**Background**

We build cutting machines for steel fabricators and shipyards. They want a CNC plasma cutting table that takes a full plate, keeps fume out of the hall and fits in an existing bay. We expect to build 40 a year. The customer supplies the plasma source, filter and control cabinet.

**Goals**

- Cut mild steel up to 32 mm thick over 8000 x 2500 mm, and carry one full plate (5 t).
- Let a crane lay that plate with the gantry out of the way.
- Traverse at 30 m/min in both level axes and accelerate at 4 m/s².
- Place the torch within ±0.5 mm.
- Draw air down past the torch at 0.4 m/s or more.
- Pass over parts that have tipped up 50 mm above the thickest plate.
- If the torch strikes something, let it give way below 100 N at the tip and stop the machine.
- Empty the slag with the hall crane. Nothing handled by hand in cleaning or in renewing the plate support may exceed 15 kg.

**Constraints**

- Floor space: 10.5 x 3.6 m. Plate support no higher than 850 mm.
- Torch: 260 A, liquid-cooled, 50.8 mm sleeve, 5 kg with its share of lead. The lead is 30 mm thick and has no plug between ignition console and torch.
- Filter: 5000 m³/h, up to 20 mbar suction, DN 315 spiral duct.
- Compressed air: 6 bar.
- Hall at 5 to 35 °C, with sparks, slag and metal dust.
- An emergency stop on the gantry within reach from each long side.
- Build cost below 45,000 euros, without source, filter and cabinet.

---

**What the plate and the gantry ask**

A full plate weighs 8 x 2.5 x 0.032 x 7850 = 5024 kg, or 49.3 kN. With the machine's own 5500 kg (an estimate) that is 103 kN on 16 feet. They average 6.5 kN each and are rated at 30 kN. If a module with a third of the load rocks on two feet, each bears 17 kN.

I put the moving gantry at 190 kg, 36 kg of it in the carriage and lifter. With the carriage hard over, one side moves about 112 kg. Those masses size drives and stops.

**Suction only where the torch is**

The filter gives 1.39 m³/s. Spread over the whole 8.4 x 2.63 m bed, that is 0.06 m/s, far too little. So the bed has 15 zones of 560 mm, each with a flap into a duct along the aisle side. One open zone gets 1.39 / (0.56 x 2.63) = 0.94 m/s. The zones must overlap as the gantry crosses a boundary, and two open zones still get 0.47 m/s.

Solenoid valves would need 15 outputs and wiring along a hot table. A cam on the gantry presses roller valves instead. Its flat is 660 mm long, 100 more than a zone. Suction holds a flap shut with about 0.44 x 0.22 m x 2000 Pa = 194 N, and a 32 mm cylinder at 5 bar pushes with 402 N. Exhaust throttles slow the flap so that it doesn't hammer.

**A bed that is cut up and emptied**

The arc eats the slats, so they are plain 6.35 x 101.6 mm bars, loose in slotted combs. Each weighs 13.1 kg. An 8 mm bar would weigh 16.6 kg and break the hand limit. A full plate puts 880 N on average on each of the 56 slats. Worn down to the combs, a slat 54 mm high over a 1100 mm span sees about 17 MPa. The middle comb, 76 mm deep under its slots, sees 3.5 x 560² / 8 / 6150 = 22 MPa between the plates that carry it. The slats lie 7 degrees off square, so no cross cut follows one.

Two grate frames lift out by crane, with ties between their combs against the slings' inward pull. Under them stand 15 slag trays. A loose 7.5 kg shield over each flap sheds slag into its tray.

**Straight rails on a welded box**

Rails on their own floor beds, at about 500 mm a side, would take 2640 + 1000 = 3640 mm and miss the floor limit. So they hang on the table's side walls.

A welded wall isn't straight, and machining 9.4 m of weldments is costly. An extruded aluminium profile carries the guide and rack on each side. Jack screws level it, and shims set its gauge after welding. Over 30 K, a 5580 mm length grows 5580 x 11e-6 x 30 = 1.8 mm more than the steel, so it is held by nuts in a T-slot and can slip. The end plates are flush with the profile's back, 3 mm off the wall. If they reached 2 mm further, they would touch the wall before the shims are down to their least 1 mm.

The guide and rack also screw to nuts in slots. Otherwise, rows of holes over 5 m long would have to match within the screws' 1 mm of play.

**Beam and level drives**

The beam is a 6063 extrusion, 135 x 180 mm. A steel box of that outline with 6 mm walls weighs 81 kg against 66 kg, and needs seats welded on before milling. The extrusion has slots and screw ports already, and guides and rack get their seats in one set-up. With a second moment of about 31 million mm⁴, the 36 kg carriage bends it by 353 x 2832³ / (48 x 70,000 x 31e6) = 0.08 mm.

Each end has its own motor, since one-sided drive would skew the gantry. A 1.27 N m servo, 10:1 gearbox and 40 mm pinion give 1.27 x 10 x 0.9 / 0.02 = 571 N. The heavier side needs 112 x 4 = 448 N, plus about 80 N for rotor and drag. A 200 W motor would give about half, and would need its short-time peak at every acceleration. At 30 m/min the motor turns at 2390 of its 3000 rpm. The carriage uses the same drive.

At the motor's peak, an end stop with the carriage hard over would bring 14 + 1710 x 0.014 = 38 J to an absorber rated at 35. So I have the two X amplifiers set to 2.5 N m at most, about twice what acceleration takes. That leaves 14 + 1125 x 0.014 = 30 J.

The size 15 guides on the beam stand 70 mm apart. Even with all 36 kg taken at the torch, 223 mm ahead of the front rail, the moment is 79 N m. That puts about 740 N on each front block, light work for this size.

**Torch height and crashes**

A 16 x 5 ball screw lifts the torch through 180 mm, from just below the slat tops. The 400 W motor gives 1.27 x 2π x 0.9 / 0.005 = 1440 N for about 12 kg of slide, torch and shroud. That is far more than needed, but it keeps one motor family. The screw can run back, so this motor has a brake.

Three magnets hold the torch on three balls. At an estimated 750 N of pull, the lower ball's 35 mm lever gives 26 N m. The weight of torch, clamp and shroud uses about 9, so a push towards the beam, 317 mm below that ball, frees it at 17 / 0.317 = 54 N. A sideways push has to twist it out of its three seats, at about 26 / 0.352 = 74 N before friction. Friction can raise that to about 92 N, where it tips over two neighbouring balls instead: (750 x 0.0175 - 9 / 2) / (0.108 x 0.87). A push straight up has to tip it over the two upper balls, 17.5 mm from the middle, and against its weight: (13 + 9) / 0.108 = 204 N. A switch then stops the machine and a lanyard catches the torch.

**Lead, hoses and stop circuit**

The X chain lies in a trough on the wall side and is fixed at mid-travel, which halves its length. Rollers carry its upper run. The torch lead has its own bay in both chains, with the encoder cables at the far side. Air tubes that lie in fume are copper. Each carriage cover has a stop button with two contacts on its own cable, separate from the sensor boards.

**Making 40 a year**

Table parts are laser-cut, folded or sawn S235, welded into three 2800 mm modules and a bay. No pressing dies are needed. The extrusions do earn their dies, at about 750 m of rail and 113 m of beam a year. Gantry plates are milled 6061, mostly 19 mm. The pinion guards are printed nylon, as 120 a year don't pay for a mould. Motors, gearboxes, guides, racks, valves and chains are bought.

**Assembly and service**

Modules are welded, painted, levelled and bolted together. Flaps, trays and valves follow, then rails, shields and grates. The gantry goes up from its foot bars: aisle upright, beam, wall upright. Dowels set it square, one of each pair there in a slot. Drives, carriage, lifter, torch and cables come last.

For cleaning, the crane takes the grates, the shields come off by hand, and then the trays go up. The front half of the torch shroud comes off by two thumb screws for changing consumables.

**Check against the brief**

- Cutting area: met. The torch has 8230 x 2550 mm between stops, and the side limits trip 7 mm outside the working width. Over a 32 mm plate the torch rises 143 mm; the cut itself is to be tested with the customer's source.
- Full plate: met, with 17 MPa in the slats and 22 in the combs against S235's 235, and 17 kN on a foot rated at 30.
- Crane loading: met. The parked shroud clears an 8000 mm plate laid from 100 mm by about 47 mm.
- Speed and acceleration: met by calculation, on estimated masses, with 528 N on the heavier side against 571 N continuous and 1125 N at the amplifiers' limit.
- ±0.5 mm: not shown. Rack error, backlash and the gantry's sway have to be added up, and the sum tested.
- Air speed: 0.47 m/s at a boundary, before leakage past closed flaps; to be tested.
- Tipped parts: met, with 62 mm under the sensor box on the beam.
- Breakaway: about 54 N towards the beam and 74 to 92 N sideways, to be tested; missed for a push straight up, which takes about 200 N. Before release, the collision base needs an upright guide on the slide, with a spring that bears part of the torch's weight so that it lifts below 100 N, and a switch that stops the machine. The guide's size, the spring's force and how firmly the torch then sits as it accelerates have to be worked out; the model doesn't have this guide, spring and switch yet. The guide sets the torch forward by its depth, so the plate must be laid as much nearer the near end to keep its 47 mm from the parked shroud.
- Slag by crane: met. Grates and trays lift out with the gantry over the other half.
- Hand loads: met for new slats, 13.1 kg at most. Used ones have to be weighed with the slag that sticks to them; if they pass 15 kg, slats must come in two lengths.
- Floor space: met, 9.46 x 3.21 m with the gantry at the near stop. Plate support: met, 738 mm.
- Torch, lead, duct and air connections: met. The lead's life is open, as the Y chain bends it at a radius of 114 mm, under four of its diameters, and the X chain at five; moving cables usually ask for 7.5 or more. Both chains need the radius that the lead's maker gives, and then a life test.
- Hall conditions: sealed guides, covers and slipping rails serve them; to be tested.
- Stops within reach: met, one on each side, 800 mm up and 75 mm in from the cover's outer face.
- Cost: not costed. Plain sheet and bar, shared drives and unmachined weldments serve it, but the parts list must be priced against the 45,000 euros.

Two weak spots stay open. The shroud's rim is only 4 mm above the torch tip, so a bowed plate can touch it. Its shell must be shortened to clear the bow of the buyer's plates, which we have yet to ask. The flaps depend on throttles set by hand, whose setting has to be found by trial and then locked.

design.py (build123d, millimetres) builds the pieces and their assembly, and ends with product, the parts list, where each made piece names the folder of its shop programs. Part 1 of 4:

FILE: design.py
"""CNC plasma cutting table, 8000 x 2500: x across the table, y along it from the near end, z up."""
import math
from collections import defaultdict
from contextlib import contextmanager
from functools import cache

from build123d import *


# Stock
PLATE, HEAVY, SHEET, THIN, SKIN, FOIL = 6.35, 4.76, 3.04, 1.9, 1.52, 1.21
SLAB, HALF_SLAB, THICK = 19.05, 12.7, 9.53
BEND = {PLATE: 8, HEAVY: 6, SHEET: 4, THIN: 3, SKIN: 3}  # inside radius for each thickness
PITCH = {3: 0.5, 4: 0.7, 5: 0.8, 6: 1, 8: 1.25, 10: 1.5, 12: 1.75, 14: 2, 16: 2, 20: 2.5}
CLEAR = {3: 3.4, 4: 4.5, 5: 5.5, 6: 6.6, 8: 9, 10: 11, 12: 13.5}
WIDE_CLEAR = 7.5  # for M6 in panels and strips whose screws stand over 2000 apart
PRESS_SEAT = 7.97  # reamed for a dowel or a ball of 8
DOWEL_SLOT = (10, 8.04)  # for the second dowel of a pair
WASHER = 1.6

# Table
HALF = 1320  # from the middle to a side wall's outer face
INNER = HALF - HEAVY
ZONE, ZONES, MODULES, BAY = 560, 5, 3, 1000
MODULE = ZONE * ZONES  # as long as the brake takes
BED = MODULE * MODULES
SILL, SEAT, WALL_TOP, BAY_TOP = 12, 560, 573, 765
FLOOR = SILL + SHEET
NOTCH = (186, 490, 556)  # from, to and height of the hook notch in the first wall
DUCT_X, DUCT_KNEE, ROOF = -1020, 295, 35  # the duct's inner wall, its knee and its roof's slope
DUCT_MOUTH = [(-1280, 50, 15), (-1068, 50, 15), (-1068, 300, 15), (-1280, 445, 15)]
PANEL_SCREWS = [(-1250, 466), (-1300, 420), (-1300, 238), (-1300, 60), (-1280, 30), (-1186, 30), (-1090, 30), (-1048, 60), (-1040, 275), (-1062, 342), (1300, 60), (1300, 238), (1300, 420)]
JOINT_BOLTS = [(x, z) for x in (-760, 190, 1200) for z in (130, 490)]
TAB, TAB_Z, TAB_PLAY = (3.5, 30), 530, 0.24  # tabs set the partitions in the walls, and are plug-welded behind the rails
FOOT_BLOCK = 63.5
FOOT_X, FOOT_Y = (DUCT_X + FOOT_BLOCK / 2, INNER - FOOT_BLOCK / 2), PLATE + FOOT_BLOCK / 2
LEDGE, LEDGE_Z, LEDGE_GAP = 60, (42, 188), 22
OUTLET, OUTLET_AT, OUTLET_LONG = 314, (830, 290), 85  # EN 1506 spigot for DN 315 spiral duct
RIB, RIB_X = (76.2, 850), [440 * k for k in range(-2, 3)]  # under the bay's cover and on its floor
BAY_SEAT, SKIRT_FLANGE, SKIRT_LAP = BAY_TOP - SHEET, 60, 35  # the cover lies on the side walls and on two flanged skirts
SKIRT_SCREWS = [(480 * (k - 2.5), PLATE + 38) for k in range(6)]
EYE_LUGS = [(x, BAY / 2 + y) for x in (-660, 660) for y in (-250, 250)]  # for M8 eye bolts; screws plug them in use
REGULATOR_AT, AIR_IN, AIR_OUT = (750, 200), (900, 210), (230, 150)  # the air main crosses the bay
EARTH_AT, BOND_AT, SPRING_WASHER = (220, 200), (120, 200), 2  # the work lead and the protective earth have a bolt each

# Zones
FLAP, FLAP_Z, FLAP_STROKE, SEAL, SQUEEZE = (430, 210, 32), 155, 100, 6, 2
WINDOW, MULLION = (160, 170), 70
CYLINDER_LONG, CYLINDER_PORTS, ROD_THREAD = 175, (-14, -163), 22
TRAY, TRAY_X, TRAY_FLARE = (2120, 380, 120), 224, 25  # from under the flap shield's lip to beyond the last cut
TRAY_GUIDE, TRAY_GUIDE_Z, TRAY_GUIDE_X, TRAY_GUIDE_Y = (19, 510, 50), 40, (-500, 900), 120  # depth, height and lead-in; it stands further out than any bolt
SHIELD, SHIELD_WIDE, SHIELD_LIFT = (-365, 220), 536, 60  # up and down the roof's slope from the knee, and square above it
SHIELD_TAB, BRACKET_Y, BRACKET_FOOT, BRACKET_NOSE = (-240, -210, 10), 228, -290, (-880, -846, 110)
VALVE_Y, VALVE_Z, VALVE_SCREWS = 70, 212, (-18, 18)
THROTTLE, THROTTLE_Z = (11, 14), (-15, 0)  # a throttle silencer in each exhaust port sets the flap's speed
LEVER_PIVOT, LEVER, LEVER_RISE, ROLLER = (-22, 32), 60, 8, 16
LEVER_DIP, LEVER_SWING = 5, 7.5  # the cam presses the roller 5 of its 8
ELBOW_Y, ELBOW_Z, ELBOW_TILT = (265, 295), 240, 35
ELBOW_THREAD, ELBOW_STUB = 16, 22  # M16 x 1, the bulkhead body for 8 tube

# Grate
GRATE, GRATE_HALF, GRATE_HIGH = BED / 2, 1302, 177.8
TOP = SEAT + GRATE_HIGH
SLAT_PITCH, SLAT_HIGH, SLAT_LONG, SLOT = 140, 101.6, 2596, 7.8
COMB_X, COMB_HIGH, HOOK, DOG = 1100, 130, (35, 700, 38), [(2, 0), (8, -20), (40, -20), (60, 0)]
TIE_HIGH, TIE_Y = 63.5, (HOOK[1] - 70, GRATE / 2, GRATE - HOOK[1] + 70)  # struts between the combs take the slings' inward pull
COMB_LONG, SLOTS = GRATE / 2 - PLATE, round(GRATE / SLAT_PITCH)
SKEW = math.degrees(math.atan(SLAT_PITCH / COMB_X))  # a slat moves on by one slot from comb to comb
GUARD_LONG, GUARD_SCREWS, GUARD_SCREW_Z = GRATE / 2 - 4, (-1010, 0, 1010), 703
GUARD = [(0, 718), (0, 678), (42, 678), (62, 638)]
STRIP = (38.1, 3)

# X rails; u is the distance outward from a side wall's face
RAIL_START, RAIL_LENGTHS = 20, (5580, 3780)  # each a multiple of the guide's pitch
RAIL_LONG = sum(RAIL_LENGTHS)
RAIL_MIDDLES = (RAIL_START + RAIL_LENGTHS[0] / 2, RAIL_START + RAIL_LONG - RAIL_LENGTHS[1] / 2)
RAIL_LOW, RAIL_HIGH, RAIL_SCREW_Z = 465, 555, 512
RAIL_BROW, RAIL_NOSE = (48, RAIL_HIGH), (90, 499)
RAIL_CORES = [(29, 534), (29, 491)]
SHIM, SHIM_SIDE, RAIL_SET = 3, 75, 4  # shim packs of 1 to 5 set the gauge, and slots give 4 each way in height
JACK, JACK_U, JACK_GAP, JACK_SCREW = (31.75, 31.75, THICK), 21, 5, 16  # lugs with set screws level the profiles and carry them
DATUM = (4, 3)  # the rib that a guide rail is pressed against
T_SLOT = [(0, -5), (4.5, -5), (4.5, -10), (8, -10), (13, -5), (13, 5), (8, 10), (4.5, 10), (4.5, 5), (0, 5)]  # slot 10, for M8 slot nuts
NUT_LIP, SLOT_NUT = 3.5, (11, 5.5)  # the guide and the rack are screwed to nuts that slide in slots, so no two rows of holes must match
NUT_SLOT = [(0, -3.25), (NUT_LIP, -3.25), (NUT_LIP, -6), (10, -6), (12.5, -3.25), (12.5, 3.25), (10, 6), (NUT_LIP, 6), (NUT_LIP, 3.25), (0, 3.25)]
GUIDE_BAR, GUIDE_BAR_PITCH = 1550, 1560  # tapped bars, end to end under a guide; one bridges the profiles' joint
RACK, RACK_BACK, RACK_HOLE, RACK_PITCH = 20, 23, 10, 220  # width; back to pitch line; back to screws; screws
RACK_U, RACK_Z = 70, 494
RACK_CLEAR = 7  # ISO 273 coarse for M6, as racks of module 2 are sold
KEEPER = (-12, 48, 20)  # the bright plate under the rack's first screw
GUIDE_U, GUIDE_PITCH = 32, 60  # ISO 12090 rails of sizes 15 and 20
GUIDES = {20: dict(rail=17.5, wide=44, long=77.5, high=30, holes=(32, 36), screw=5, clear=6, sink=8.5, deep=6, bore=(9.5, 4.3)), 15: dict(rail=15, wide=34, long=61.4, high=28, holes=(26, 26), screw=4, clear=4.5, sink=5.3, deep=5, bore=(7.5, 3.4))}  # clear: a rail's holes; deep: a block's threads; bore: the counterbore over them
STOP_BAR, STOP_TOP, STOP_SCREWS = (110, 31.75, 17.46), (-12.7, 6.5), (-32, 32)  # its top, down the slope from the slot
END_PLATE_SCREW = (RACK_U + RACK / 2, RACK_Z - 9)
BUFFER, SENSOR_LONG = (18, 20), 62
ABSORBER, ABSORBER_STROKE, ABSORBER_NOSE = (14, 70), 14, 20  # M14 x 1.5

# Gantry; y of its pieces counts from the middle of the end carriages
GANTRY_Y, X_RANGE = 6270, (-5970, 2260)
BEAM, BEAM_FRONT, BEAM_Z = (135, 180), -40, 900
BEAM_REAR, BEAM_TOP = BEAM_FRONT + BEAM[0], BEAM_Z + BEAM[1]
BEAM_SLOTS = [BEAM_Z + 22.5 + 45 * k for k in range(4)]
BEAM_CORES = [(BEAM_FRONT + y, BEAM_Z + z) for y in (22.5, 112.5) for z in (45, 135)]
BEAM_DOWELS = [(y, BEAM_Z + BEAM[1] / 2) for y in (BEAM_FRONT + 10, BEAM_REAR - 10)]  # they set the beam, and so the torch, square
UPRIGHT_U = 96
OUTER_U, SPAN = UPRIGHT_U + SLAB, HALF + UPRIGHT_U
X_BLOCKS, FOOT_BAR = (-150, 150), (88, 400)
FOOT_BAR_Z = RAIL_HIGH + GUIDES[20]["high"]
FOOT_BAR_SCREWS, FOOT_BAR_DOWELS = (-180, -70, 70, 180), (-110, 110)
BUMPER_Y, BUMPER_LONG, BUMPER_Z, BUMPER_SCREWS = 125, 50, 560, (-14, 14)
X_SENSOR_U, X_SENSOR_Y, X_SENSOR_Z = 89, 198, 524.5  # 2 from the stop bar's upright flat
X_SENSORS = [(-1, -1), (1, -1), (1, 1)]  # side, end: a home switch on each side, and the far limit
COVER_HALF, COVER_U, COVER_Z = 220, 265, (440, BEAM_Z)
COVER_KNEE, COVER_BROW = (-COVER_HALF, 670), (-65, 825)
COVER_SCREWS = (475, 640)
VENT, VENTS = (110, 8), [(75, 810 + 18 * k) for k in range(5)]
RISER_Y, RISER_U, RISER_SLOT, CABLE_WAY = 135, 190, (128, 56), (157, 850)
GRIP, GRIP_Y, GRIP_SCREWS, GRIP_TEETH = (40, 40, 6), BEAM_REAR + 31, (-10, 10), (-15, -5, 5, 15)  # strain relief in that notch
SIGHT, SIGHT_AT = (32, 106), (135, 528)  # the slot in front of the home switch
BUTTON_Z, UPRIGHT_TAG, SADDLE_TAG = 800, (130, 700), (60, 150)  # stop button and earth points
HANGER_Y, HANGER_Z = 185, (455, 485)  # where cam and chain carrier are screwed on
CAM_Y, CAM_FLAT, CAM_RAMP, CAM_U, CAM_JOG, CAM_ARM, CAM_SET = 128, ZONE + 100, (40, 12), 8.6, 385, 60, 3
CAM_Z = VALVE_Z + LEVER_PIVOT[1] + LEVER_RISE + ROLLER / 2 - LEVER_DIP

# Drives: 400 W servos, 10:1 right-angle planetary gearboxes, pinions of module 2 with 20 teeth
PINION, GEARING, LEAD = 40, 10, 5
FLANGE, MOTOR_PILOT, MOTOR_CIRCLE, SHAFT, SHAFT_LONG = 60, 50, 70, 14, 30  # the 60 mm servo flange
MOTOR_LONG, BRAKE_MOTOR_LONG, PLUGS = 115, 145, (45, 15)
GEAR_PILOT, GEAR_CIRCLE, GEAR_AXIS, GEAR_INPUT = 40, 52, 77, 55.5
CUP_FLANGE, CUP_BODY, CUP_BORE, CUP_WALL, CUP_CIRCLE = 105, 76, 62, 8, 91
HUB_SCREW, COUPLING_SCREWS = (12, -13), [(11, 5.5), (11, 28.5)]  # each clamping screw's distance from the axis, and its place along it
PINION_FACE = (-33, -13)  # from the gearbox's face
PINION_GUARD, GUARD_EAR, EAR_SCREWS = (58, 36, 3), 8, [(-55, -6), (55, -6)]  # diameter, depth and wall
X_PINION_Z = RACK_Z - RACK_BACK - PINION / 2

# Y carriage and lifter; x of their pieces counts from the torch
TORCH_X, Y_END = -755, 1275  # the limit switches trip at 1257, just outside the working width
Y_RAILS, Y_RAIL_LONG, Y_BLOCKS = (BEAM_FRONT + 13, BEAM_FRONT + 83), 2760, (-62, 62)
Y_DATUM = Y_RAILS[0] + 15 / 2
Y_RAIL_POSITION = 0.35  # the zone of the guides' threads in the beam's outer thirds
Y_RACK_LONG, Y_RACK_BACK = 2800, BEAM_REAR - 31
Y_PINION_Y = Y_RACK_BACK + RACK_BACK + PINION / 2
STOP_LANE, STRIKER, Y_STOP, Y_SENSOR_X = sum(Y_RAILS) / 2, (60, 19, 24), (60, 19, 20), 68
Y_STOP_SCREWS, STRIKER_SCREWS, STRIKER_BUFFER_Z = (-16, 16), (-8, 8), 10 - STRIKER[2]
Y_STOP_X = Y_END + STRIKER[0] / 2 + BUFFER[1] + Y_STOP[0] / 2
SADDLE_Z, SADDLE_REAR = BEAM_TOP + GUIDES[15]["high"], 172
SADDLE_TOP = SADDLE_Z + SLAB
LIFTER_HALF, LIFTER_Z, LIFTER_FACE, LIFTER_DEEP, LIFTER_GAP = 100, (845, 1460), BEAM_FRONT - 20, 72, 104
LIFTER_BACK, HEAD_Z = LIFTER_FACE + HALF_SLAB, LIFTER_Z[1] - HALF_SLAB
GUSSET, GUSSET_X = (100, 190), LIFTER_HALF - HALF_SLAB / 2
GUSSET_FOOT_SCREWS, GUSSET_BACK_SCREWS, SADDLE_SCREWS, SADDLE_DOWELS = (35, 70), (70, 160), (-90, -28, 28, 90), (-11, 11)
DOWEL_POSITION = 0.015  # the zone of the saddle's dowel holes and of the lifter's, which set the torch square
CHEEK_SCREWS, HEAD_SCREWS = (-270, 0, 270), (-75, 75)
Z_RANGE, Z_RAILS, Z_RAIL, Z_BLOCKS = (-115, 65), (-60, 60), (970, 1330), (-38, 38)
SLIDE, SLIDE_Z, SCREW_WAY = (160, 155), 1100, (32, 8)
SLIDE_BACK, SLIDE_TOP, SLIDE_MID = LIFTER_FACE - GUIDES[15]["high"], SLIDE_Z + SLIDE[1], SLIDE_Z + SLIDE[1] / 2
SLIDE_FACE, SCREW_Y = SLIDE_BACK - SLAB, LIFTER_FACE - 21
NUT_Z, NUT_BODY, NUT_CIRCLE, BRACKET_SCREWS = SLIDE_TOP + SLAB, 28, 38, (-32, 32)  # 16 x 5 flanged ball nut, DIN 69051
BAR_DEEP, BEARING_HIGH, BEARING, BEARING_SCREWS, CAP_SCREWS = 44.45, 30, (12, 28, 8), (-70, -35, 35, 70), [(x, y) for x in (-17, 17) for y in (-13, 13)]  # two 7001 bearings
BEARING_Z = NUT_Z + BUFFER[1] + Z_RANGE[1]
RACE_Z = BEARING_Z + BEARING_HIGH + 0.4 - 2 * BEARING[2]  # the pair stands 0.4 proud, so that the cap clamps it
Z_STOP, Z_STOP_SCREWS, Z_STOP_TOP = (120, 25.4), (-45, 45), SLIDE_Z - BUFFER[1] + Z_RANGE[0]
Z_BUFFER_X, Z_BUFFER_Y = (-46, 32), SLIDE_FACE + 13
NOZZLE_ROOM = 5  # the nut bracket ends so far short of the upper Z blocks' grease nipples
Z_SENSOR_Z = NUT_Z + Z_RANGE[1] + 4  # the ball nut's flange covers the home switch 6 before the buffer meets
MOUNT, MOUNT_Z, DISC, MAGNET, MAGNET_CIRCLE, BALL_CIRCLE = (85, 35), 1200, THICK, (32, 7), 48, 70
MOUNT_SCREWS, DISC_SCREWS = [(x, z) for x in (-23, 23) for z in (-14, 14)], (-16, 16)
SWITCH_LONG, WIRE_WAY, WIRE_WAY_Z, WIRE_BEND = 20, 9, 6.5, 10.5  # the switch's lead bends into a plain cross hole
BALL, BALL_SUNK, MOUNT_GAP, MAGNET_PROUD = 8, 1, 0.5, 0.3  # the disc sits on the balls alone, clear of base and magnets
BALL_SEAT = round(BALL * math.sqrt(2) - 2 * (BALL_SUNK + MOUNT_GAP), 1)
CLAMP_TAG, LANYARD_X = 32, 44  # where earth braid and lanyard are screwed on
CLAMP, CLAMP_SCREWS, CAP_EAR, POSTS = (88, 98, 40), (-35, 35), 18, [(-30, 48), (30, 48), (-27, 80), (27, 80)]
SLEEVE, TORCH_LONG, TIP_Z = 50.8, 632, 848  # the 2 inch machine-torch sleeve
TORCH_Y = SLIDE_FACE - MOUNT[1] - MOUNT_GAP - DISC - CLAMP[1]
SHROUD, SHROUD_Z, SCALLOPS, SCALLOP = 210, (852, 1108), 18, 24
DOOR_BORE, DOOR_CIRCLE = 140, 176  # the shroud's front half comes off by two knurled screws, for changing the consumables
POST = (12.7, MOUNT_Z - CLAMP[2] / 2 - SHROUD_Z[1])
COLLAR, COLLAR_BORE = (62, 30, 15), 36  # diameter, height, depth of the sleeve's seat
RING, RING_HOLE, HOLDER_X, HOLDER_SCREWS, HANGING_Z, ARCH_Z = (-100, 180, 1550), 48, -70, (-14, 14), 1420, 1750
GAS_PLATE_SCREWS, GAS_VALVE, GAS_VALVE_SCREWS, GAS_PORTS = (55, 85), (120, 1480), (-30, 30), (-42, -18)
GAS_OUTLETS, GAS_COILS = (-50, -30), (13, 37)  # plasma gas and shield gas
GAS_BOWS = [(110, -200), (130, -210)]  # their hoses swing out on the way to the torch, as slack for the Z stroke and a collision

# Cable chains and sensor boxes
CHAIN_LIFT, CHAIN_END, CHAIN_SCREWS, BAND = 25, 60, (-36, 36), 38
TROUGH, TROUGH_Z, TROUGH_SCREW_Z = (296, 4 * ZONE, 90), 22, 85
X_CHAIN_R, X_CHAIN_HALF, X_CHAIN_FIXED, X_CHAIN_END, X_LOOP, CONNECTOR_Y = 150, 57, 240, 270, 1490, 70
X_FEED, DIVIDER = 2 * TROUGH[1] + X_CHAIN_FIXED, 33  # the chain is fixed at the middle of its travel; the torch lead has a bay of its own
CHAIN_ROLLER, ROLLER_U, ROLLER_Y, ROLLER_Z = (80, 130), (80, 300), (1760, 3160, 4560), 282  # they carry the upper run, which never spans more than 2200
CONSOLE, CONSOLE_AT, CONSOLE_SCREWS = (200, 283, 190), (4150, 220), [(y, z) for y in (-158, 158) for z in (-65, 65)]  # the torch's ignition console
TRAY_Z, Y_TRAY, Y_TRAY_SCREWS = 1004, (2680, 215), (-1200, -600, 0, 600, 1200)
Y_CHAIN_R, Y_CHAIN_HALF, Y_CHAIN_Y, Y_CHAIN_FIXED, Y_CHAIN_END, Y_LOOP = 114, 42, 233, 1250, -130, -568
X_CARRIER_Z = TROUGH_Z + 2 * X_CHAIN_R + 2 * CHAIN_LIFT
Y_CARRIER_Z, Y_CARRIER_SCREWS = TRAY_Z + 2 * Y_CHAIN_R, (-85, -50)
BOX, BOX_WALL, BOX_SCREWS, BEAM_BOX, HEAD_BOX_Z = (150, 80, 60), 4, (-62, 62), (1255, 35), 1270
BOARD, BOARD_Z, BOARD_THICK, BOARD_CORNER = (108, 60), 12, 1.6, 2
BOARD_SCREWS = [(x, y) for x in (-49, 49) for y in (-25, 25)]
INPUTS, TRUNK = [(17.5 * k, -6) for k in range(-2, 3)], (0, 22)  # plugs on the board
GLANDS, GLAND_Z = [21 * (k - 2.5) for k in range(6)], 42

X, Y, Z = Vector(1, 0, 0), Vector(0, 1, 0), Vector(0, 0, 1)
UPWARD = (Align.CENTER, Align.CENTER, Align.MIN)


# Sketches and features

def ring(circle, count, start=45):
    return [(circle / 2 * math.cos(a), circle / 2 * math.sin(a)) for a in (math.radians(start + 360 * k / count) for k in range(count))]


def row(length, pitch):
    """Places at that pitch, centred on a length."""
    count = int((length - 60) // pitch) + 1
    return [(k - (count - 1) / 2) * pitch for k in range(count)]


def across(x):
    return Plane.YZ.offset(x)


def along(y):
    return Plane.XZ.offset(-y)


def level(z):
    return Plane.XY.offset(z)


def corners(x0, x1, y0, y1, r=0):
    return [(x0, y0, r), (x1, y0, r), (x1, y1, r), (x0, y1, r)]


def outline(plane, points):
    """A sketch through points (x, y) or (x, y, corner radius)."""
    with BuildSketch(plane) as sketch:
        Polygon(*[p[:2] for p in points], align=None)
        for p in points:
            if len(p) > 2 and p[2]:
                fillet(sketch.vertices().sort_by_distance((p[0], p[1], 0))[0], p[2])
    return sketch.sketch


def folded(plane, path, t):
    """The section of a folded sheet: path is one face, and the metal lies to its left."""
    points = [Vector(p) for p in path]
    normals = [Z.cross(b - a).normalized() for a, b in zip(points, points[1:])]
    near, far = [], []
    for p, a, b in zip(points, [normals[0], *normals], [*normals, normals[-1]]):
        turn, q = a.cross(b).Z, p + (a + b) * (t / (1 + a.dot(b)))
        bent = abs(turn) > 1e-6
        near.append((p.X, p.Y, bent * (BEND[t] + t * (turn > 0))))
        far.append((q.X, q.Y, bent * (BEND[t] + t * (turn < 0))))
    return outline(plane, near + far[::-1])


def block(x0, x1, y0, y1, z0, z1, mode=Mode.ADD):
    with Locations(((x0 + x1) / 2, (y0 + y1) / 2, (z0 + z1) / 2)):
        Box(abs(x1 - x0), abs(y1 - y0), abs(z1 - z0), mode=mode)


def boss(spots, way, d, length, mode=Mode.ADD):
    with Locations(*[Plane(tuple(s), z_dir=way) for s in spots]):
        Cylinder(d / 2, length, align=UPWARD, mode=mode)


def drill(spots, way, d, depth):
    boss(spots, way, d, depth, Mode.SUBTRACT)


def tap(spots, way, size, depth):
    """A blind thread, with the tap drill's hole three pitches deeper."""
    drill(spots, way, size, depth)
    drill(spots, way, round(size - PITCH[size] + 0.01, 1), depth + 3 * PITCH[size])


def countersink(spots, way, d):
    with Locations(*[Plane(tuple(s), z_dir=way) for s in spots]):
        Cone(d / 2, 0, d / 2, align=UPWARD, mode=Mode.SUBTRACT)


def dowel_holes(pair, way, depth):
    """A reamed hole for the first dowel, and for the second a slot that points at it and takes up the error in their distance."""
    first, second = map(Vector, pair)
    drill([first], way, 8, depth)
    with BuildSketch(Plane(second, second - first, way)) as slot:
        SlotOverall(*DOWEL_SLOT)
    extrude(slot.sketch, depth, mode=Mode.SUBTRACT)


def block_screw_holes(size, spots, way):
    """Counterbored, so that a screw of 20 stops 0.7 short of the floor of a guide block's thread."""
    drill(spots, way, CLEAR[GUIDES[size]["screw"]], SLAB)
    drill(spots, way, *GUIDES[size]["bore"])


def turn(profile):
    """Revolves a half section of (diameter, z) about z."""
    revolve(outline(Plane.XZ, [(d / 2, z) for d, z in profile]), Axis.Z)


def hexagon(flats, z0, z1, mode=Mode.ADD):
    extrude(outline(level(z0), ring(flats / math.cos(math.pi / 6), 6, 0)), z1 - z0, dir=Z, mode=mode)


def pan(length, width, height, t, flare):
    """A tray folded from one blank: upright ends, flared sides, a relief at each corner."""
    # The corners are welded shut after folding, and drawn open
    lean, edge = math.tan(math.radians(flare)), BEND[t] + 2 * t
    side = [(width / 2 + lean * z, z) for z in (edge + t, height - t * math.sin(math.radians(flare)))]
    extrude(folded(across(0), [(-side[1][0], side[1][1]), (-width / 2, 0), (width / 2, 0), side[1]], t), length / 2 - edge, both=True)
    extrude(folded(along(0), [(-length / 2, height), (-length / 2, 0), (length / 2, 0), (length / 2, height)], t), width / 2 - edge, both=True)
    for path in (side, [(-y, z) for y, z in side[::-1]]):
        extrude(folded(across(0), path, t), length / 2 - t - 0.4, both=True)
    for x in (-length / 2, length / 2 - t):
        extrude(outline(across(x), [side[0], (side[1][0], height), (-side[1][0], height), (-side[0][0], side[0][1])]), t, dir=X)


def thread(male, d, start, way, length, pitch=None):
    return {"male": male, "d": d, "pitch": pitch or PITCH[d], "from": list(start), "to": list(Vector(start) + way * length)}


def roof_z(x):
    return DUCT_KNEE + (DUCT_X - x) * math.tan(math.radians(ROOF))


ROOF_PLANE = Plane((DUCT_X, 0, DUCT_KNEE), X.rotate(Axis.Y, ROOF), Z.rotate(Axis.Y, ROOF))  # x runs down the slope
ZONE_MIDDLES = [ZONE * (k + 0.5) for k in range(ZONES)]
SLOPE = (Vector(RAIL_NOSE[0], 0, RAIL_NOSE[1]) - Vector(RAIL_BROW[0], 0, RAIL_BROW[1])).normalized()
SLOPE_OUT = SLOPE.cross(Y)
SLOT_AT = Vector(RAIL_BROW[0], 0, RAIL_BROW[1]) + SLOPE * 35  # the T-slot in the rail's sloping face
CUP_SCREWS = ring(CUP_CIRCLE, 6, 90)[1:]  # none under the motor
ELBOW_WAY = Y.rotate(Axis.X, -ELBOW_TILT)
DOOR_SCREWS = ring(DOOR_CIRCLE, 4)[:2]


# The table

def side_wall(length, top):
    """A wall in the table's aisle-side place, with the slots for the rail profile and for the partitions."""
    block(-HALF, -INNER, PLATE, length - PLATE, SILL, top)
    for y in ZONE_MIDDLES[:round(length / ZONE)]:
        block(-HALF, -INNER, RAIL_START + y - CLEAR[8] / 2, RAIL_START + y + CLEAR[8] / 2, RAIL_SCREW_Z - RAIL_SET, RAIL_SCREW_Z + RAIL_SET, Mode.SUBTRACT)
        drill([(-HALF, RAIL_START + y, RAIL_SCREW_Z + z) for z in (-RAIL_SET, RAIL_SET)], X, CLEAR[8], HEAVY)
    if length == MODULE:
        with Locations(*[(-HALF + HEAVY / 2, ZONE * k, TAB_Z) for k in range(1, ZONES)]):
            Box(HEAVY, HEAVY + TAB_PLAY, TAB[1] + TAB_PLAY, mode=Mode.SUBTRACT)


def valve_holes(zones):
    drill([(-HALF, ZONE * k + VALVE_Y + y, VALVE_Z) for k in zones for y in VALVE_SCREWS], X, 4, HEAVY)


def elbow_holes():
    drill([(-HALF, ZONE * k + y, ELBOW_Z) for k in range(ZONES) for y in ELBOW_Y], X, ELBOW_THREAD, HEAVY)


@cache
def make_front_wall():
    with BuildPart() as wall:
        side_wall(MODULE, WALL_TOP)
        block(-HALF, -INNER, NOTCH[0], NOTCH[1], NOTCH[2], WALL_TOP, Mode.SUBTRACT)
        valve_holes(range(1, ZONES))
        elbow_holes()
    return wall.part


@cache
def make_aisle_wall():
    with BuildPart() as wall:
        side_wall(MODULE, WALL_TOP)
        valve_holes(range(ZONES))
        elbow_holes()
    return wall.part


@cache
def make_plain_wall():
    with BuildPart() as wall:
        side_wall(MODULE, WALL_TOP)
        drill([(-HALF, y, TROUGH_SCREW_Z) for y in ZONE_MIDDLES], X, CLEAR[6], HEAVY)  # for the chain trough
        drill([(-HALF, *EARTH_AT), (-HALF, *BOND_AT)], X, CLEAR[8], HEAVY)  # earth points, left bare
    return wall.part


@cache
def make_outlet_wall():
    with BuildPart() as wall:
        side_wall(BAY, BAY_SEAT)
        valve_holes([0])
        drill([(-HALF, *OUTLET_AT)], X, OUTLET - 14, HEAVY)
        drill([(-HALF, *AIR_OUT)], X, ELBOW_THREAD, HEAVY)
    return wall.part


@cache
def make_bay_wall():
    with BuildPart() as wall:
        side_wall(BAY, BAY_SEAT)
        drill([(-HALF, ZONE_MIDDLES[0], TROUGH_SCREW_Z)], X, CLEAR[6], HEAVY)
        drill([(-HALF, REGULATOR_AT[0] + y, REGULATOR_AT[1]) for y in VALVE_SCREWS], X, 4, HEAVY)
        drill([(-HALF, *AIR_IN)], X, ELBOW_THREAD, HEAVY)
        drill([(-HALF, *BOND_AT)], X, CLEAR[8], HEAVY)
    return wall.part


@cache
def make_bulkhead():
    with BuildPart() as plate:
        block(-HALF, HALF, 0, PLATE, SILL, SEAT)
        extrude(outline(along(0), DUCT_MOUTH), PLATE, dir=Y, mode=Mode.SUBTRACT)
        drill([(x, 0, z) for x, z in PANEL_SCREWS], Y, 6, PLATE)
        drill([(x, 0, z) for x, z in JOINT_BOLTS], Y, CLEAR[12], PLATE)
    return plate.part


@cache
def make_partition():
    with BuildPart() as plate:
        extrude(outline(along(0), [(DUCT_X, FLOOR), (INNER, FLOOR), (INNER, SEAT), (-INNER, SEAT), (-INNER, roof_z(-INNER)), (DUCT_X, DUCT_KNEE)]), HEAVY / 2, both=True)
        with Locations((0, 0, TAB_Z)):
            Box(2 * (INNER + TAB[0]), HEAVY, TAB[1])
    return plate.part


@cache
def make_floor():
    with BuildPart() as plate:  # half a module's floor
        block(-INNER, INNER, PLATE, MODULE / 2, -SHEET / 2, SHEET / 2)
        drill([(x, FOOT_Y, SHEET / 2) for x in FOOT_X], -Z, 24, SHEET)
    return plate.part


@cache
def make_bay_floor():
    with BuildPart() as plate:
        block(-INNER, INNER, PLATE, BAY - PLATE, SILL, FLOOR)
        drill([(x, y, FLOOR) for x in FOOT_X for y in (FOOT_Y, BAY - FOOT_Y)], -Z, 24, SHEET)
    return plate.part


@cache
def make_duct_wall():
    eaves = -INNER + SHEET * math.sin(math.radians(ROOF))
    with BuildPart() as wall:
        extrude(folded(along(PLATE), [(DUCT_X, FLOOR), (DUCT_X, DUCT_KNEE), (eaves, roof_z(eaves))], SHEET), MODULE - 2 * PLATE, dir=Y)
        with BuildSketch(across(DUCT_X)):
            with Locations(*[(y, FLAP_Z) for y in ZONE_MIDDLES]):
                Circle(15.25)  # the cylinder's M30 nose
                with GridLocations(WINDOW[0] + MULLION, 0, 2, 1):
                    RectangleRounded(*WINDOW, 15)
        extrude(amount=-SHEET, mode=Mode.SUBTRACT)
    return wall.part


@cache
def make_flap_shield():
    with BuildPart() as shield:  # sheds slag over the flap into the tray; it lifts off its brackets' tabs by hand
        extrude(outline(level(0), corners(*SHIELD, -SHIELD_WIDE / 2, SHIELD_WIDE / 2, 5)), SHEET, dir=Z)
        for y in (-BRACKET_Y, BRACKET_Y):
            block(SHIELD_TAB[0], SHIELD_TAB[1] + 3, y - HEAVY, y + HEAVY, 0, SHEET, Mode.SUBTRACT)
    return shield.part


def on_roof(down, above):
    p = ROOF_PLANE.from_local_coords((down, 0, above))
    return p.X, p.Z


@cache
def make_shield_bracket():
    (first, last, high), (heel, nose, low) = SHIELD_TAB, BRACKET_NOSE
    brow = (nose, roof_z(nose) + SHIELD_LIFT / math.cos(math.radians(ROOF)))
    tab = [on_roof(last, SHIELD_LIFT), (*on_roof(last, SHIELD_LIFT + high), 3), (*on_roof(first, SHIELD_LIFT + high), 3), on_roof(first, SHIELD_LIFT)]
    with BuildPart() as bracket:  # its nose keeps the tray out of the flap's way
        extrude(outline(along(0), [on_roof(BRACKET_FOOT, 0), (*on_roof(20, 0), 10), (heel, low, 5), (nose, low, 5), brow, *tab, (*on_roof(BRACKET_FOOT, SHIELD_LIFT), 5)]), HEAVY / 2, both=True)
    return bracket.part


@cache
def make_tray_guide():
    deep, high, lead = TRAY_GUIDE
    with BuildPart() as guide:  # keeps a tray's rim off the bolts as the crane lifts it
        extrude(outline(along(0), [(0, 0), (deep, 0), (deep, high - lead), (5, high), (0, high)]), HEAVY / 2, both=True)
    return guide.part


@cache
def make_tapped_lug():
    with BuildPart() as lug:  # welded on wherever sheet needs an M8 thread
        block(0, JACK[0], -JACK[1] / 2, JACK[1] / 2, -JACK[2], 0)
        drill([(JACK_U, 0, 0)], -Z, 8, JACK[2])
    return lug.part


@cache
def make_ledge():
    with BuildPart() as ledge:  # hides the air main
        extrude(folded(along(0), [(-LEDGE_GAP, LEDGE_Z[1]), (-LEDGE, LEDGE_Z[1]), (-LEDGE, LEDGE_Z[0]), (0, LEDGE_Z[0])], SHEET), MODULE / 2 - PLATE, both=True)
    return ledge.part


@cache
def make_foot_block():
    with BuildPart() as pad:
        Box(FOOT_BLOCK, FOOT_BLOCK, SLAB, align=UPWARD)
        drill([(0, 0, SLAB)], -Z, 20, SLAB)
    return pad.part


@cache
def make_bay_skirt():
    with BuildPart() as skirt:  # laps on a bulkhead and stiffens it; its flange is the cover's seat
        extrude(folded(across(0), [(PLATE + SKIRT_FLANGE, BAY_SEAT), (PLATE, BAY_SEAT), (PLATE, SEAT - SKIRT_LAP)], HEAVY), INNER, both=True)
        drill([(x, y, BAY_SEAT) for x, y in SKIRT_SCREWS], -Z, 5, HEAVY)
    return skirt.part


BAY_SCREWS = SKIRT_SCREWS + [(x, BAY - y) for x, y in SKIRT_SCREWS]


@cache
def make_bay_cover():
    with BuildPart() as cover:  # the foam tape under its rim isn't drawn
        extrude(outline(level(BAY_SEAT), corners(-HALF, HALF, PLATE, BAY - PLATE, 4)), SHEET, dir=Z)
        drill([(x, y, BAY_TOP) for x, y in BAY_SCREWS], -Z, 7, SHEET)  # wide, for the weldment's scatter
        drill([(x, y, BAY_TOP) for x, y in EYE_LUGS], -Z, CLEAR[8], SHEET)
    return cover.part


@cache
def make_bay_rib():
    with BuildPart() as rib:  # the fan's suction bears on floor and cover, and a man on the cover
        Box(PLATE, RIB[1], RIB[0], align=UPWARD)
    return rib.part


@cache
def make_outlet():
    with BuildPart() as spigot:
        Cylinder(OUTLET / 2, OUTLET_LONG, align=UPWARD)
        drill([(0, 0, 0)], Z, OUTLET - 2 * THIN, OUTLET_LONG)
    return spigot.part


@cache
def make_end_panel():
    with BuildPart() as panel:
        extrude(outline(along(0), corners(-HALF, HALF, SILL - 2, SEAT - 2, 4)), SHEET, dir=Y)
        drill([(x, 0, z) for x, z in PANEL_SCREWS], Y, WIDE_CLEAR, SHEET)
    return panel.part


@cache
def make_slag_tray():
    with BuildPart() as tray:
        pan(*TRAY, HEAVY, TRAY_FLARE)
        drill([(-TRAY[0] / 2, y, TRAY[2] - 40) for y in (-150, 150)], X, 40, TRAY[0])  # for the crane's hooks
    return tray.part


@cache
def make_flap():
    with BuildPart() as flap:
        pan(*FLAP, SHEET, 0)
        drill([(0, 0, 0)], Z, 10.5, SHEET)
    return flap.part


@cache
def make_grate_side():
    with BuildPart() as bar:
        Box(PLATE, GRATE, GRATE_HIGH, align=UPWARD)
        drill([(-PLATE / 2, half * GRATE / 4 + y, GUARD_SCREW_Z - SEAT) for half in (-1, 1) for y in GUARD_SCREWS], X, 6, PLATE)
    return bar.part


@cache
def make_grate_end():
    with BuildPart() as bar:
        Box(2 * (GRATE_HALF - PLATE), PLATE, GRATE_HIGH, align=UPWARD)
    return bar.part


@cache
def make_comb():
    with BuildPart() as comb:
        with BuildSketch(across(0)):
            Rectangle(COMB_LONG, COMB_HIGH, align=Align.MIN)
            Polygon(*DOG, align=None)  # drops behind the end bulkhead, so that a plate can't shove the grate along
            with Locations(*[(SLAT_PITCH * (k + 0.5) - PLATE, GRATE_HIGH - SLAT_HIGH) for k in range(SLOTS // 2)]):
                Rectangle(SLOT, COMB_HIGH, align=(Align.CENTER, Align.MIN), mode=Mode.SUBTRACT)
            with Locations(HOOK[1:]):
                Circle(HOOK[0] / 2, mode=Mode.SUBTRACT)  # for the crane's hook
        extrude(amount=PLATE / 2, both=True)
    return comb.part


@cache
def make_grate_tie():
    with BuildPart() as tie:
        Box(COMB_X - PLATE, PLATE, TIE_HIGH, align=UPWARD)
    return tie.part


@cache
def make_slat():
    with BuildPart() as slat:
        Box(SLAT_LONG, PLATE, SLAT_HIGH, align=UPWARD)
    return slat.part


@cache
def make_guard():
    with BuildPart() as guard:
        extrude(folded(along(0), GUARD, THIN), GUARD_LONG / 2, both=True)
        drill([(0, y, GUARD_SCREW_Z) for y in GUARD_SCREWS], X, WIDE_CLEAR, THIN)
    return guard.part


@cache
def make_guard_strip():
    with BuildPart() as strip:
        Box(STRIP[1], GUARD_LONG, STRIP[0])
        drill([(-STRIP[1] / 2, y, 0) for y in GUARD_SCREWS], X, WIDE_CLEAR, STRIP[1])
    return strip.part


def on_slope(down, deep):
    p = SLOT_AT + SLOPE * down - SLOPE_OUT * deep
    return p.X, p.Z


def rail_section():
    """The rail profile's outline, and its voids and screw ports, in u and z."""
    slot = [(3.25, 0), (3.25, 2.5), (6, 2.5), (6, 9), (-6, 9), (-6, 2.5), (-3.25, 2.5), (-3.25, 0)]
    groove = [(-18, 0), (-18, 1.5), (-21, 1.5), (-21, 0)]
    edge = GUIDE_U - 20 / 2
    datum = [(edge, RAIL_HIGH), (edge, RAIL_HIGH + DATUM[1]), (edge - DATUM[0], RAIL_HIGH + DATUM[1]), (edge - DATUM[0], RAIL_HIGH)]
    back = [(SHIM + deep, RAIL_SCREW_Z - dz) for deep, dz in T_SLOT]  # its nuts take up the walls' scatter, and the profile's growth with heat
    behind_rack = [(RACK_U - deep, RACK_Z - RACK_HOLE + dz) for deep, dz in NUT_SLOT]
    under_guide = [(GUIDE_U - du, RAIL_HIGH - deep) for deep, du in NUT_SLOT]
    rim = [(SHIM, RAIL_LOW), (RACK_U, RAIL_LOW), *behind_rack, (RACK_U, RACK_Z), (RAIL_NOSE[0], RACK_Z), RAIL_NOSE, *[on_slope(*p) for p in slot + groove], RAIL_BROW, *under_guide, *datum, (SHIM, RAIL_HIGH), *back]
    voids = [[(21, 501), (39, 501), (39, 471), (54, 471), (54, 501), (70, 501), (42, 538), (39, 538), (39, 524), (21, 524)], [(9, 471), (19, 471), (19, 495), (9, 495)], [(9, 530), (19, 530), (19, 549), (9, 549)], [(24, 471), (34, 471), (34, 481), (24, 481)]]
    return rim, voids, [(u, z, 6.8) for u, z in RAIL_CORES]


def profile(plane, rim, voids, ports, length):
    extrude(outline(plane, rim), length / 2, both=True)
    for void in voids:
        extrude(outline(plane, void), length / 2, both=True, mode=Mode.SUBTRACT)
    for a, b, d in ports:
        drill([plane.from_local_coords((a, b, -length / 2))], plane.z_dir, d, length)


def rail_profile(length):
    """One length of the rail profile, tapped at both ends to serve on either side."""
    with BuildPart() as rail:
        profile(along(0), *rail_section(), length)
        for end in (-1, 1):
            drill([(u, end * length / 2, z) for u, z in RAIL_CORES], Y * -end, 8, 20)
    return rail.part


@cache
def make_long_rail_profile():
    return rail_profile(RAIL_LENGTHS[0])


@cache
def make_short_rail_profile():
    return rail_profile(RAIL_LENGTHS[1])


def rail_places(pitch):
    """Where the screws of a guide or a rack stand along the table."""
    return [middle + y for middle, length in zip(RAIL_MIDDLES, RAIL_LENGTHS) for y in row(length, pitch)]


GUIDE_BAR_THREADS = row(GUIDE_BAR_PITCH, GUIDE_PITCH)


@cache
def make_rail_end_plate():
    with BuildPart() as plate:
        extrude(outline(along(0), [(SHIM, RAIL_LOW, 2), (RACK_U - 8, RAIL_LOW, 4), (RAIL_NOSE[0] + 2, RAIL_LOW + 10, 4), (RAIL_NOSE[0] + 2, RAIL_NOSE[1], 4), (*RAIL_BROW, 3), (SHIM, RAIL_HIGH, 2)]), PLATE / 2, both=True)
        drill([(u, -PLATE / 2, z) for u, z in RAIL_CORES], Y, CLEAR[8], PLATE)
        drill([(END_PLATE_SCREW[0], -PLATE / 2, END_PLATE_SCREW[1])], Y, CLEAR[6], PLATE)
    return plate.part


@cache
def make_stop_bar():
    (length, wide, high), (upper, lower) = STOP_BAR, STOP_TOP
    toe = upper + wide
    with BuildPart() as bar:  # x runs down the rail's slope; its bevel stands upright, square to the switch
        extrude(outline(along(0), [(upper, 0), (toe, 0), (toe, high + (toe - lower) * SLOPE.X / SLOPE.Z), (lower, high), (upper, high)]), length / 2, both=True)
        drill([(0, y, high) for y in STOP_SCREWS], -Z, CLEAR[6], high)
    return bar.part


@cache
def make_rack_keeper():
    with BuildPart() as keeper:
        extrude(outline(across(0), corners(*KEEPER[:2], -KEEPER[2] / 2, KEEPER[2] / 2, 2)), SHEET / 2, both=True)
        drill([(-SHEET / 2, 0, 0)], X, CLEAR[6], SHEET)
    return keeper.part


TROUGH_HOLES = [(RISER_U + a, y) for a in CHAIN_SCREWS for y in (CONNECTOR_Y, X_CHAIN_FIXED)]


@cache
def make_chain_trough():
    wide, length, high = TROUGH
    with BuildPart() as trough:
        extrude(folded(along(1), [(0, TROUGH_Z + high), (0, TROUGH_Z - SHEET), (wide, TROUGH_Z - SHEET), (wide, TROUGH_Z + 45)], SHEET), length - 2, dir=Y)
        drill([(0, y, TROUGH_SCREW_Z) for y in ZONE_MIDDLES[:4]], X, CLEAR[6], SHEET)
        drill([(u, y, TROUGH_Z) for u, y in TROUGH_HOLES], -Z, CLEAR[6], SHEET)
    return trough.part


# The gantry

def beam_section(stock=0):
    """The beam's outline, voids and screw ports, in y and z; stock is what the mill takes off the top and the datum rib."""
    top, crest, near, far = BEAM_TOP + stock, BEAM_TOP + DATUM[1], Y_DATUM - stock, Y_DATUM + DATUM[0] + stock
    seats = [(BEAM_REAR - 2 - stock, top), (far, top), (far, crest), (near, crest), (near, top), (BEAM_FRONT + 2 + stock, top)]
    rear = [(BEAM_REAR - deep, z + dz) for z in BEAM_SLOTS for deep, dz in T_SLOT]
    front = [(BEAM_FRONT + deep, z - dz) for z in BEAM_SLOTS[::-1] for deep, dz in T_SLOT]
    rim = [(BEAM_FRONT + 2, BEAM_Z), (BEAM_REAR - 2, BEAM_Z), (BEAM_REAR, BEAM_Z + 2), *rear, (BEAM_REAR, BEAM_TOP - 2), *seats, (BEAM_FRONT, BEAM_TOP - 2), *front, (BEAM_FRONT, BEAM_Z + 2)]
    wall = [(17, 3), (17, 31), (34, 37), (34, 53), (17, 59)]  # depth from the face, height from the middle
    voids = []
    for up, roof in ((1, 78), (-1, 80)):
        side = [(d, BEAM_Z + BEAM[1] / 2 + up * h) for d, h in [*wall, (17, roof)]]
        voids.append([(BEAM_FRONT + d, z) for d, z in side] + [(BEAM_REAR - d, z) for d, z in side[::-1]])
    return rim, voids, [(y, z, 10.3) for y, z in BEAM_CORES]


Y_RAIL_SCREWS = row(Y_RAIL_LONG, GUIDE_PITCH)
Y_RACK_SCREWS = row(Y_RACK_LONG, RACK_PITCH)


@cache
def make_beam():
    with BuildPart() as beam:
        profile(across(0), *beam_section(), 2 * SPAN)
        tap([(x, Y_RAILS[0], BEAM_TOP) for x in Y_RAIL_SCREWS], -Z, 4, 12)
        drill([(x, Y_RAILS[1], BEAM_TOP) for x in Y_RAIL_SCREWS], -Z, 4, 12)
        drill([(x, Y_RACK_BACK + RACK_HOLE, BEAM_TOP) for x in Y_RACK_SCREWS], -Z, 6, 12)
        drill([(end * Y_STOP_X + x, STOP_LANE, BEAM_TOP) for end in (-1, 1) for x in Y_STOP_SCREWS], -Z, 6, 12)
        drill([(BEAM_BOX[0] + x, BEAM_BOX[1], BEAM_Z) for x in BOX_SCREWS], Z, 5, 10)
        for end in (-1, 1):
            drill([(end * SPAN, y, z) for y, z in BEAM_CORES], X * -end, 12, 30)
            drill([(end * SPAN, y, z) for y, z in BEAM_DOWELS], X * -end, PRESS_SEAT, 17)
    return beam.part

@cache
def make_upright():
    edge, low, shoulder, lobe = COVER_HALF - SKIN, COVER_Z[0], BEAM_Z - 15, X_PINION_Z - 56
    with BuildPart() as plate:  # the end carriage's frame, and the beam's end plate
        extrude(outline(across(-SLAB / 2), [
            (-edge, low, 4), (-85, low, 10), (-45, lobe, 20), (45, lobe, 20), (85, low, 10), (edge, low, 4), (edge, shoulder, 4), (CABLE_WAY[0], shoulder, 4), (*CABLE_WAY, 8), (BEAM_REAR, CABLE_WAY[1], 8),
            (BEAM_REAR, BEAM_TOP, 4), (BEAM_FRONT, BEAM_TOP, 4), (BEAM_FRONT, COVER_BROW[1] + 15, 10), (-edge, COVER_KNEE[1] - 9, 6)]), SLAB, dir=X)
        face = SLAB / 2
        drill([(face, 0, X_PINION_Z)], -X, CUP_BODY + 3, SLAB)  # room to set the pinion's mesh
        drill([(face, a, X_PINION_Z + b) for a, b in CUP_SCREWS] + [(face, *UPRIGHT_TAG)], -X, 6, SLAB)
        drill([(face, a, X_PINION_Z + b) for a, b in EAR_SCREWS], -X, 5, SLAB)
        tap([(0, GRIP_Y + y, CABLE_WAY[1]) for y in GRIP_SCREWS], -Z, 4, 12)
        drill([(face, y, z) for y, z in BEAM_CORES], -X, CLEAR[12], SLAB)
        drill([(face, y, FOOT_BAR_Z + SLAB / 2) for y in FOOT_BAR_SCREWS], -X, CLEAR[8], SLAB)
        dowel_holes([(face, y, FOOT_BAR_Z + SLAB / 2) for y in FOOT_BAR_DOWELS[::-1]], -X, SLAB)  # this slot in front and the beam's behind, so that they can locate the drill jig
        dowel_holes([(face, y, z) for y, z in BEAM_DOWELS], -X, SLAB)
        drill([(face, end * BUMPER_Y + y, BUMPER_Z) for end in (-1, 1) for y in BUMPER_SCREWS], -X, CLEAR[6], SLAB)
        drill([(face, end * X_SENSOR_Y, X_SENSOR_Z) for end in (-1, 1)], -X, 12, SLAB)  # M12 x 1
        drill([(face, end * HANGER_Y, z) for end in (-1, 1) for z in HANGER_Z], -X, 6, SLAB)
        for end in (-1, 1):
            tap([(0, end * edge, z) for z in COVER_SCREWS], Y * -end, 5, 12)
    return plate.part


def block_holes(size):
    a, b = GUIDES[size]["holes"]
    return [(i * a / 2, j * b / 2) for i in (-1, 1) for j in (-1, 1)]


FOOT_BAR_HOLES = [(GUIDE_U + a, y + b) for y in X_BLOCKS for a, b in block_holes(20)]


@cache
def make_foot_bar():
    with BuildPart() as bar:
        extrude(outline(level(0), corners(UPRIGHT_U - FOOT_BAR[0], UPRIGHT_U, -FOOT_BAR[1] / 2, FOOT_BAR[1] / 2, 3)), SLAB, dir=Z)
        block_screw_holes(20, [(u, y, SLAB) for u, y in FOOT_BAR_HOLES], -Z)
        tap([(UPRIGHT_U, y, SLAB / 2) for y in FOOT_BAR_SCREWS], -X, 8, 19)
        drill([(UPRIGHT_U, y, SLAB / 2) for y in FOOT_BAR_DOWELS], -X, PRESS_SEAT, 17)
    return bar.part


BUFFER_AT = SLOT_AT + SLOPE_OUT * 12


@cache
def make_bumper():
    with BuildPart() as bumper:  # carries a shock absorber just above the rail's slope
        extrude(outline(along(0), [(*on_slope(12, -2), 2), (UPRIGHT_U, on_slope(12, -2)[1], 2), (UPRIGHT_U, BUMPER_Z + 12, 2), (on_slope(-14, -2)[0], BUMPER_Z + 12, 2), (*on_slope(-14, -2), 2)]), BUMPER_LONG / 2, both=True)
        tap([(UPRIGHT_U, y, BUMPER_Z) for y in BUMPER_SCREWS], -X, 6, 14)
        drill([BUFFER_AT - Y * BUMPER_LONG / 2], Y, ABSORBER[0], BUMPER_LONG)  # M14 x 1.5
    return bumper.part


def cover_hood(hand):
    """The cover's front and top; hand is 1 on the wall side, -1 on the aisle side."""
    with BuildPart() as hood:
        extrude(folded(across(UPRIGHT_U), [(COVER_HALF - SKIN, COVER_Z[1]), (COVER_BROW[0], COVER_Z[1]), COVER_BROW, COVER_KNEE, (-COVER_HALF, COVER_Z[0])], SKIN), COVER_U - SKIN - UPRIGHT_U, dir=X)
        block(UPRIGHT_U, OUTER_U + 1, BEAM_FRONT - 1, BEAM_REAR + 1, COVER_Z[1] - SKIN, COVER_Z[1], Mode.SUBTRACT)
        if hand > 0:
            with BuildSketch(level(COVER_Z[1])):
                with Locations((RISER_U - RISER_SLOT[0] / 2, RISER_Y)):
                    RectangleRounded(2 * RISER_SLOT[0], RISER_SLOT[1], 12)  # open toward the table, so that the cover slides off the cables
            extrude(amount=-SKIN, mode=Mode.SUBTRACT)
        with BuildSketch(along(-COVER_HALF)):
            with Locations(SIGHT_AT):
                RectangleRounded(*SIGHT, 12)
        extrude(amount=-SKIN, mode=Mode.SUBTRACT)
        drill([(UPRIGHT_U + SLAB / 2, -COVER_HALF, z) for z in COVER_SCREWS], Y, CLEAR[5], SKIN)
        if hand < 0:
            mirror(about=Plane.YZ, mode=Mode.REPLACE)
    return hood.part


def cover_side(hand):
    """The cover's outer face and rear."""
    turn_at = COVER_HALF - 10
    with BuildPart() as side:
        extrude(outline(across(COVER_U - SKIN), [(turn_at, COVER_Z[0]), (turn_at, COVER_Z[1]), (COVER_BROW[0], COVER_Z[1], BEND[SKIN] + SKIN), COVER_BROW, COVER_KNEE, (-COVER_HALF, COVER_Z[0])]), SKIN, dir=X)
        extrude(folded(level(COVER_Z[0]), [(COVER_U, turn_at), (COVER_U, COVER_HALF), (UPRIGHT_U, COVER_HALF)], SKIN), COVER_Z[1] - COVER_Z[0] - SKIN, dir=Z)
        drill([(UPRIGHT_U + SLAB / 2, COVER_HALF, z) for z in COVER_SCREWS], -Y, CLEAR[5], SKIN)
        with BuildSketch(across(COVER_U)):
            with Locations(*VENTS):
                SlotOverall(*VENT)
        extrude(amount=-SKIN, mode=Mode.SUBTRACT)
        drill([(RISER_U, COVER_HALF, BUTTON_Z)], -Y, 22.5, SKIN)  # IEC 60947 panel hole for the stop button
        if hand < 0:
            mirror(about=Plane.YZ, mode=Mode.REPLACE)
    return side.part


@cache
def make_aisle_cover_hood():
    return cover_hood(-1)


@cache
def make_wall_cover_hood():
    return cover_hood(1)


@cache
def make_aisle_cover_side():
    return cover_side(-1)


@cache
def make_wall_cover_side():
    return cover_side(1)


@cache
def make_valve_cam():
    ends, flat, top = CAM_FLAT / 2 + CAM_RAMP[0], CAM_FLAT / 2, CAM_Z + 70
    with BuildPart() as cam:
        extrude(outline(across(-CAM_U), [(CAM_Y - flat, CAM_Z), (CAM_Y + flat, CAM_Z), (CAM_Y + ends, CAM_Z + CAM_RAMP[1]), (CAM_Y + ends, CAM_Z + 30), (HANGER_Y + CAM_ARM / 2, top), (-HANGER_Y - CAM_ARM / 2, top), (CAM_Y - ends, CAM_Z + 30), (CAM_Y - ends, CAM_Z + CAM_RAMP[1])]), HEAVY, dir=-X)
        for end in (-1, 1):
            extrude(folded(along(end * HANGER_Y), [(-CAM_U, top), (-CAM_U, CAM_JOG), (-OUTER_U, CAM_JOG), (-OUTER_U, HANGER_Z[1] + 14)], HEAVY), CAM_ARM / 2, both=True)
        with BuildSketch(across(-OUTER_U)):
            with Locations(*[(end * HANGER_Y, z) for end in (-1, 1) for z in HANGER_Z]):
                SlotCenterToCenter(2 * CAM_SET, CLEAR[6], rotation=90)  # to set how far the rollers are pressed
        extrude(amount=-HEAVY, mode=Mode.SUBTRACT)
    return cam.part


@cache
def make_x_chain_carrier():
    near, far, knee = X_CHAIN_END - CHAIN_END / 2, X_CHAIN_END + CHAIN_END / 2, X_CARRIER_Z + 45
    with BuildPart() as carrier:
        extrude(folded(along(near), [(OUTER_U, knee), (OUTER_U, X_CARRIER_Z), (RISER_U + 60, X_CARRIER_Z)], HEAVY), CHAIN_END, dir=Y)
        extrude(outline(across(OUTER_U), [(HANGER_Y - 25, knee - 15, 8), (far, knee - 15), (far, knee + 10, 8), (HANGER_Y + 25, knee + 10, 8), (HANGER_Y + 25, HANGER_Z[1] + 14, 8), (HANGER_Y - 25, HANGER_Z[1] + 14, 8)]), HEAVY, dir=X)
        drill([(OUTER_U, HANGER_Y, z) for z in HANGER_Z], X, CLEAR[6], HEAVY)
        drill([(RISER_U + a, X_CHAIN_END, X_CARRIER_Z) for a in CHAIN_SCREWS], Z, CLEAR[6], HEAVY)
    return carrier.part


@cache
def make_chain_tray():
    edge = BEAM_REAR + Y_TRAY[1] + 14
    with BuildPart() as tray:
        extrude(folded(across(0), [(BEAM_REAR + THIN, BEAM_SLOTS[1] - 18), (BEAM_REAR + THIN, TRAY_Z - THIN), (edge, TRAY_Z - THIN), (edge, TRAY_Z + 25)], THIN), Y_TRAY[0] / 2, both=True)
        drill([(x, BEAM_REAR, BEAM_SLOTS[1]) for x in Y_TRAY_SCREWS], Y, CLEAR[8], THIN)
        drill([(Y_CHAIN_FIXED, Y_CHAIN_Y + a, TRAY_Z) for a in CHAIN_SCREWS], -Z, CLEAR[6], THIN)
    return tray.part


@cache
def make_drive_cup():
    floor = CUP_WALL - SLAB
    with BuildPart() as cup:
        turn([(GEAR_PILOT, -SLAB), (CUP_BODY - 2, -SLAB), (CUP_BODY, 1 - SLAB), (CUP_BODY, 0), (CUP_FLANGE, 0), (CUP_FLANGE, CUP_WALL - 1), (CUP_FLANGE - 2, CUP_WALL), (CUP_BORE + 2, CUP_WALL), (CUP_BORE, CUP_WALL - 1), (CUP_BORE, floor), (GEAR_PILOT + 1, floor), (GEAR_PILOT, floor - 0.5)])
        drill([(a, b, CUP_WALL) for a, b in CUP_SCREWS], -Z, 8, CUP_WALL)  # 1 of travel each way sets the backlash
        drill([(a, b, -SLAB) for a, b in ring(GEAR_CIRCLE, 4)], Z, CLEAR[5], CUP_WALL)
        countersink([(a, b, -SLAB) for a, b in ring(GEAR_CIRCLE, 4)], Z, 11.2)
    return cup.part


@cache
def make_pinion_guard():
    d, deep, wall = PINION_GUARD
    with BuildPart() as guard:  # keeps fingers out of the mesh; the rack lies toward +y
        Cylinder(d / 2, deep, align=UPWARD)
        with BuildSketch():
            with Locations((0, EAR_SCREWS[1][1])):
                SlotCenterToCenter(2 * EAR_SCREWS[1][0], 2 * GUARD_EAR)
        extrude(amount=GUARD_EAR)
        drill([(0, 0, 0)], Z, d - 2 * wall, deep - wall)
        drill([(0, 0, 0)], Z, CUP_BODY + 6, 1)  # the cup shifts under it
        block(-d / 2, d / 2, PINION / 2 - 6, d / 2, 0, deep, Mode.SUBTRACT)  # 4 short of the rack's teeth
        block(-d / 2, d / 2, PINION / 2 - 12, d / 2, 22, deep, Mode.SUBTRACT)  # passes the rail profile or the beam
        drill([(x, y, 0) for x, y in EAR_SCREWS], Z, CLEAR[5], GUARD_EAR)
    return guard.part


@cache
def make_y_stop():
    with BuildPart() as stop:
        extrude(outline(level(0), corners(-Y_STOP[0] / 2, Y_STOP[0] / 2, -Y_STOP[1] / 2, Y_STOP[1] / 2, 1)), Y_STOP[2], dir=Z)
        drill([(x, 0, Y_STOP[2]) for x in Y_STOP_SCREWS], -Z, CLEAR[6], Y_STOP[2])
        drill([(x, 0, Y_STOP[2]) for x in Y_STOP_SCREWS], -Z, 11, 6.5)
    return stop.part


# The Y carriage and the lifter

SADDLE_HOLES = [(x + b, y + a) for x in Y_BLOCKS for y in Y_RAILS for a, b in block_holes(15)]
Y_CUP_SCREWS = [(-b, Y_PINION_Y + a) for a, b in CUP_SCREWS]


@cache
def make_saddle():
    with BuildPart() as saddle:
        extrude(outline(level(0), [(-LIFTER_HALF, LIFTER_BACK, 1), (LIFTER_HALF, LIFTER_BACK, 1), (LIFTER_HALF, SADDLE_REAR, 20), (-LIFTER_HALF, SADDLE_REAR, 4)]), SLAB, dir=Z)
        drill([(0, Y_PINION_Y, SLAB)], -Z, CUP_BODY + 3, SLAB)
        drill([(x, y, SLAB) for x, y in (*Y_CUP_SCREWS, SADDLE_TAG)], -Z, 6, SLAB)
        drill([(x, Y_PINION_Y - y, SLAB) for x, y in EAR_SCREWS], -Z, 5, SLAB)
        block_screw_holes(15, [(x, y, SLAB) for x, y in SADDLE_HOLES], -Z)
        drill([(x, STOP_LANE, SLAB) for x in STRIKER_SCREWS], -Z, 6, SLAB)
        drill([(end * Y_SENSOR_X, STOP_LANE, SLAB) for end in (-1, 1)], -Z, 12, SLAB)  # M12 x 1
        gusset_screws = [(end * GUSSET_X, LIFTER_BACK + y, 0) for end in (-1, 1) for y in GUSSET_FOOT_SCREWS]
        drill(gusset_screws, Z, CLEAR[6], SLAB)
        drill(gusset_screws, Z, 10.5, 6.5)
        tap([(x, LIFTER_BACK, SLAB / 2) for x in SADDLE_SCREWS], Y, 8, 20)
        drill([(x, LIFTER_BACK, SLAB / 2) for x in SADDLE_DOWELS], Y, PRESS_SEAT, 21)
        tap([(x, SADDLE_REAR, SLAB / 2) for x in Y_CARRIER_SCREWS], -Y, 6, 14)
    return saddle.part
